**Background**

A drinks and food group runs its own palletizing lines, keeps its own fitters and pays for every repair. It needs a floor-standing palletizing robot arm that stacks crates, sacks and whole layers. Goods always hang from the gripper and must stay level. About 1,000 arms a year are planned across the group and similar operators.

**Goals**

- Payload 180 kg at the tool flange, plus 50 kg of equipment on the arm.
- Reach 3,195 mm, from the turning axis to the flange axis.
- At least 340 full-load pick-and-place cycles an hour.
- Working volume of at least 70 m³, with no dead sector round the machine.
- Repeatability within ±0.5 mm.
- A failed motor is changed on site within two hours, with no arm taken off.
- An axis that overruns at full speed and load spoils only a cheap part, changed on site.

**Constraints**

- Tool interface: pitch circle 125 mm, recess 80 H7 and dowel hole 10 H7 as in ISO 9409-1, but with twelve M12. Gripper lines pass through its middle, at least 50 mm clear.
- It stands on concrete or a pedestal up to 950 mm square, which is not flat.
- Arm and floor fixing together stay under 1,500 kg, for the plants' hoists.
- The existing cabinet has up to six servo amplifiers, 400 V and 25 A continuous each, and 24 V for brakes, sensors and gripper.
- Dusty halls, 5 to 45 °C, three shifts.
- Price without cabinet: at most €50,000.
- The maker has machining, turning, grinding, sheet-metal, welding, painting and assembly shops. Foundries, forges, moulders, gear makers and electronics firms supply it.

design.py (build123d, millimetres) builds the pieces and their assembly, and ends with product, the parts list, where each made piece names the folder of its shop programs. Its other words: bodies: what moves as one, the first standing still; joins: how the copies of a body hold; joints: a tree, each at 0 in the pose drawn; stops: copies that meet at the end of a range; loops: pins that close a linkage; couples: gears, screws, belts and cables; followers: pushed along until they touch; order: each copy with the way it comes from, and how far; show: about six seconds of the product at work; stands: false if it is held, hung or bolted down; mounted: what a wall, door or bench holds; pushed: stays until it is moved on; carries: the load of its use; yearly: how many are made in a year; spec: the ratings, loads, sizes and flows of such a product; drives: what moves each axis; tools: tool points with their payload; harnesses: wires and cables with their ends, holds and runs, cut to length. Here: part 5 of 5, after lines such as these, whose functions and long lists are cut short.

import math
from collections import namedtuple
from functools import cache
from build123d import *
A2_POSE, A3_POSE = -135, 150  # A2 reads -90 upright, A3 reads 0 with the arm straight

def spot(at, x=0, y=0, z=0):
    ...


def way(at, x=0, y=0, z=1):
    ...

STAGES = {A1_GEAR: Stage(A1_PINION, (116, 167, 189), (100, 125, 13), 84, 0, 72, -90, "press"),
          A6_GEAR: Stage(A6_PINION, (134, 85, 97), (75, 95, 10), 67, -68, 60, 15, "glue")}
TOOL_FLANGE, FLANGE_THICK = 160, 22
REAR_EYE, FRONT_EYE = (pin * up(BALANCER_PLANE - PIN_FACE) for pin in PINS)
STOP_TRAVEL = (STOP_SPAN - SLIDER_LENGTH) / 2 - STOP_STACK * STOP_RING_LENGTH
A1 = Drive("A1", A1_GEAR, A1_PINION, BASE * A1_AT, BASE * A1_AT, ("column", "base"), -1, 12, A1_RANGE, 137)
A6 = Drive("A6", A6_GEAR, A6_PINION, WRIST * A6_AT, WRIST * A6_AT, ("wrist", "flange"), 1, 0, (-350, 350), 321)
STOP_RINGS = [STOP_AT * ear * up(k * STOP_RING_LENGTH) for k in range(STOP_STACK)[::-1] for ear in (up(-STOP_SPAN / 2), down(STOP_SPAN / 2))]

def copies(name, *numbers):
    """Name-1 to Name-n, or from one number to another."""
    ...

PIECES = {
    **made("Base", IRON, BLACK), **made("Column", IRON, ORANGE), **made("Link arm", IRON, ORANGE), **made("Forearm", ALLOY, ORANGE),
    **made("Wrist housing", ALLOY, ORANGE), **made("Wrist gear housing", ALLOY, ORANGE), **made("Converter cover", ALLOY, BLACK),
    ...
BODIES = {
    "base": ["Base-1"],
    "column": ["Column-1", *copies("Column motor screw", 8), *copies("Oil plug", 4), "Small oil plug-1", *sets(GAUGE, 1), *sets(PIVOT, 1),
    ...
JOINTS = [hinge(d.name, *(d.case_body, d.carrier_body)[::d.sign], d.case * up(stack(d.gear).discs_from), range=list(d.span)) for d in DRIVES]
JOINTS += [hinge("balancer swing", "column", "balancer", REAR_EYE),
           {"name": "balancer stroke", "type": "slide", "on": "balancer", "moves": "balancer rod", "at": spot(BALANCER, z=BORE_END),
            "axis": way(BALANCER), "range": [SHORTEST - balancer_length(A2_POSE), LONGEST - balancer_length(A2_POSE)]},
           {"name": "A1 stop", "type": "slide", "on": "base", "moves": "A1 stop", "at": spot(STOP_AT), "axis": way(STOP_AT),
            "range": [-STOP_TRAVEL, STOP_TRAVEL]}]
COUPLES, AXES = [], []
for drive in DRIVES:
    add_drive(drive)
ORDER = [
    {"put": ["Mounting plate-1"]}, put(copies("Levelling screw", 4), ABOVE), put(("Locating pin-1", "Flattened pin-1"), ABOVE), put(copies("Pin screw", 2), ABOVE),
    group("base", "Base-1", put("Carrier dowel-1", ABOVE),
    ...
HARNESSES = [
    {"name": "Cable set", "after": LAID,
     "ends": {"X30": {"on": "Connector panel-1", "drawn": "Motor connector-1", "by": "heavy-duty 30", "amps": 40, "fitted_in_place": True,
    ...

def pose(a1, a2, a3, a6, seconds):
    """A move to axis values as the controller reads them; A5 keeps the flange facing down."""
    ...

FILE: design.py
product = {
    "name": "Five-axis palletizing robot, 180 kg, 3195 mm",
    "yearly": 1000,
    "pieces": PIECES,
    "bodies": BODIES,
    "joins": [["Balancer pin-1", "Column-1", "press"], ["Balancer pin-2", "Link arm-1", "press"],
              ["Bellows-1", "Balancer cylinder-1", "press"], ["Bellows clip-1", "Bellows-1", "clamp"],  # it is the clip that presses the cuff on
              *[[half, other, "weld"] for half in copies("Junction box hood", 2) for other in ("Junction box frame-1", "Junction box rim-1")],
              [*copies("Junction box hood", 2), "weld"], *[[f"{n} liner-1", f"{n} reducer carrier-1", "press"] for n in ("A1", "A6")],
              *[[ring, "Stop rod-1", "press"] for ring in copies("Stop buffer", len(STOP_RINGS))],
              ["A1 liner seal-1", "Column-1", "press"], ["A6 liner seal-1", "Wrist gear housing-1", "press"],
              *[[ring, f"{d.name} centre gear-1", join] for d in (A1, A6)
                for ring, join in zip(copies(f"{d.name} gear bearing inner ring", 2), (STAGES[d.gear].lower, "press"))],
              *[[dowel, link, "press"] for dowel, link in zip(copies("Carrier dowel", 5), ("Base-1", "Link arm-1", "Link arm-1", "Forearm-1", "Tool flange-1"))],
              *[[dowel, "Wrist gear housing-1", "press"] for dowel in copies("Wrist dowel", 2)]],
    "joints": JOINTS,
    "loops": [{"between": ["balancer rod", "link arm"], "at": spot(FRONT_EYE), "axis": way(FRONT_EYE)}],
    "couples": COUPLES,
    "followers": [{"joint": "A1 stop", "between": ["Stop slider-1", "Column-1"], "pushed": True}],
    "stops": [{"joint": "A1 stop", "at": side * STOP_TRAVEL, "between": ["Stop slider-1", ring]} for side, ring in zip((-1, 1), copies("Stop buffer", 2))],
    "drives": AXES,
    "tools": [{"on": "Tool flange-1", "at": spot(A6.carrier, z=-FLANGE_THICK), "payload_kg": 180}],
    "carries": [{"on": ["Tool flange-1"], "newtons": 1770}, {"on": ["Forearm-1"], "newtons": 490}],
    "harnesses": HARNESSES,
    "order": ORDER,
    # One cycle: reach over the conveyor, pick, lift, swing to the pallet, set down and return.
    # With 180 kg all the way and 50 kg on the forearm it asks 3.4 kN m RMS of A1 and of A2, and 3.7 of A3.
    "show": [pose(-35, -85, 110, 0, 1.6), pose(-35, -68, 114, 0, 0.9), pose(-35, -88, 104, 0, 1), pose(45, -70, 82, 180, 1.9),
             pose(45, -50, 84, 180, 1.1), pose(45, -72, 86, 180, 1.1), pose(0, A2_POSE, A3_POSE, 0, 1.8)],
    "spec": {"grams": 1017000 + 172000, "volts": 400, "mates": [["Tool flange-1", "PCD 125"]]},  # the robot and its mounting plate
    "stands": False,
    "mounted": ["Mounting plate-1"]}  # it is bolted to the user's pedestal or foundation
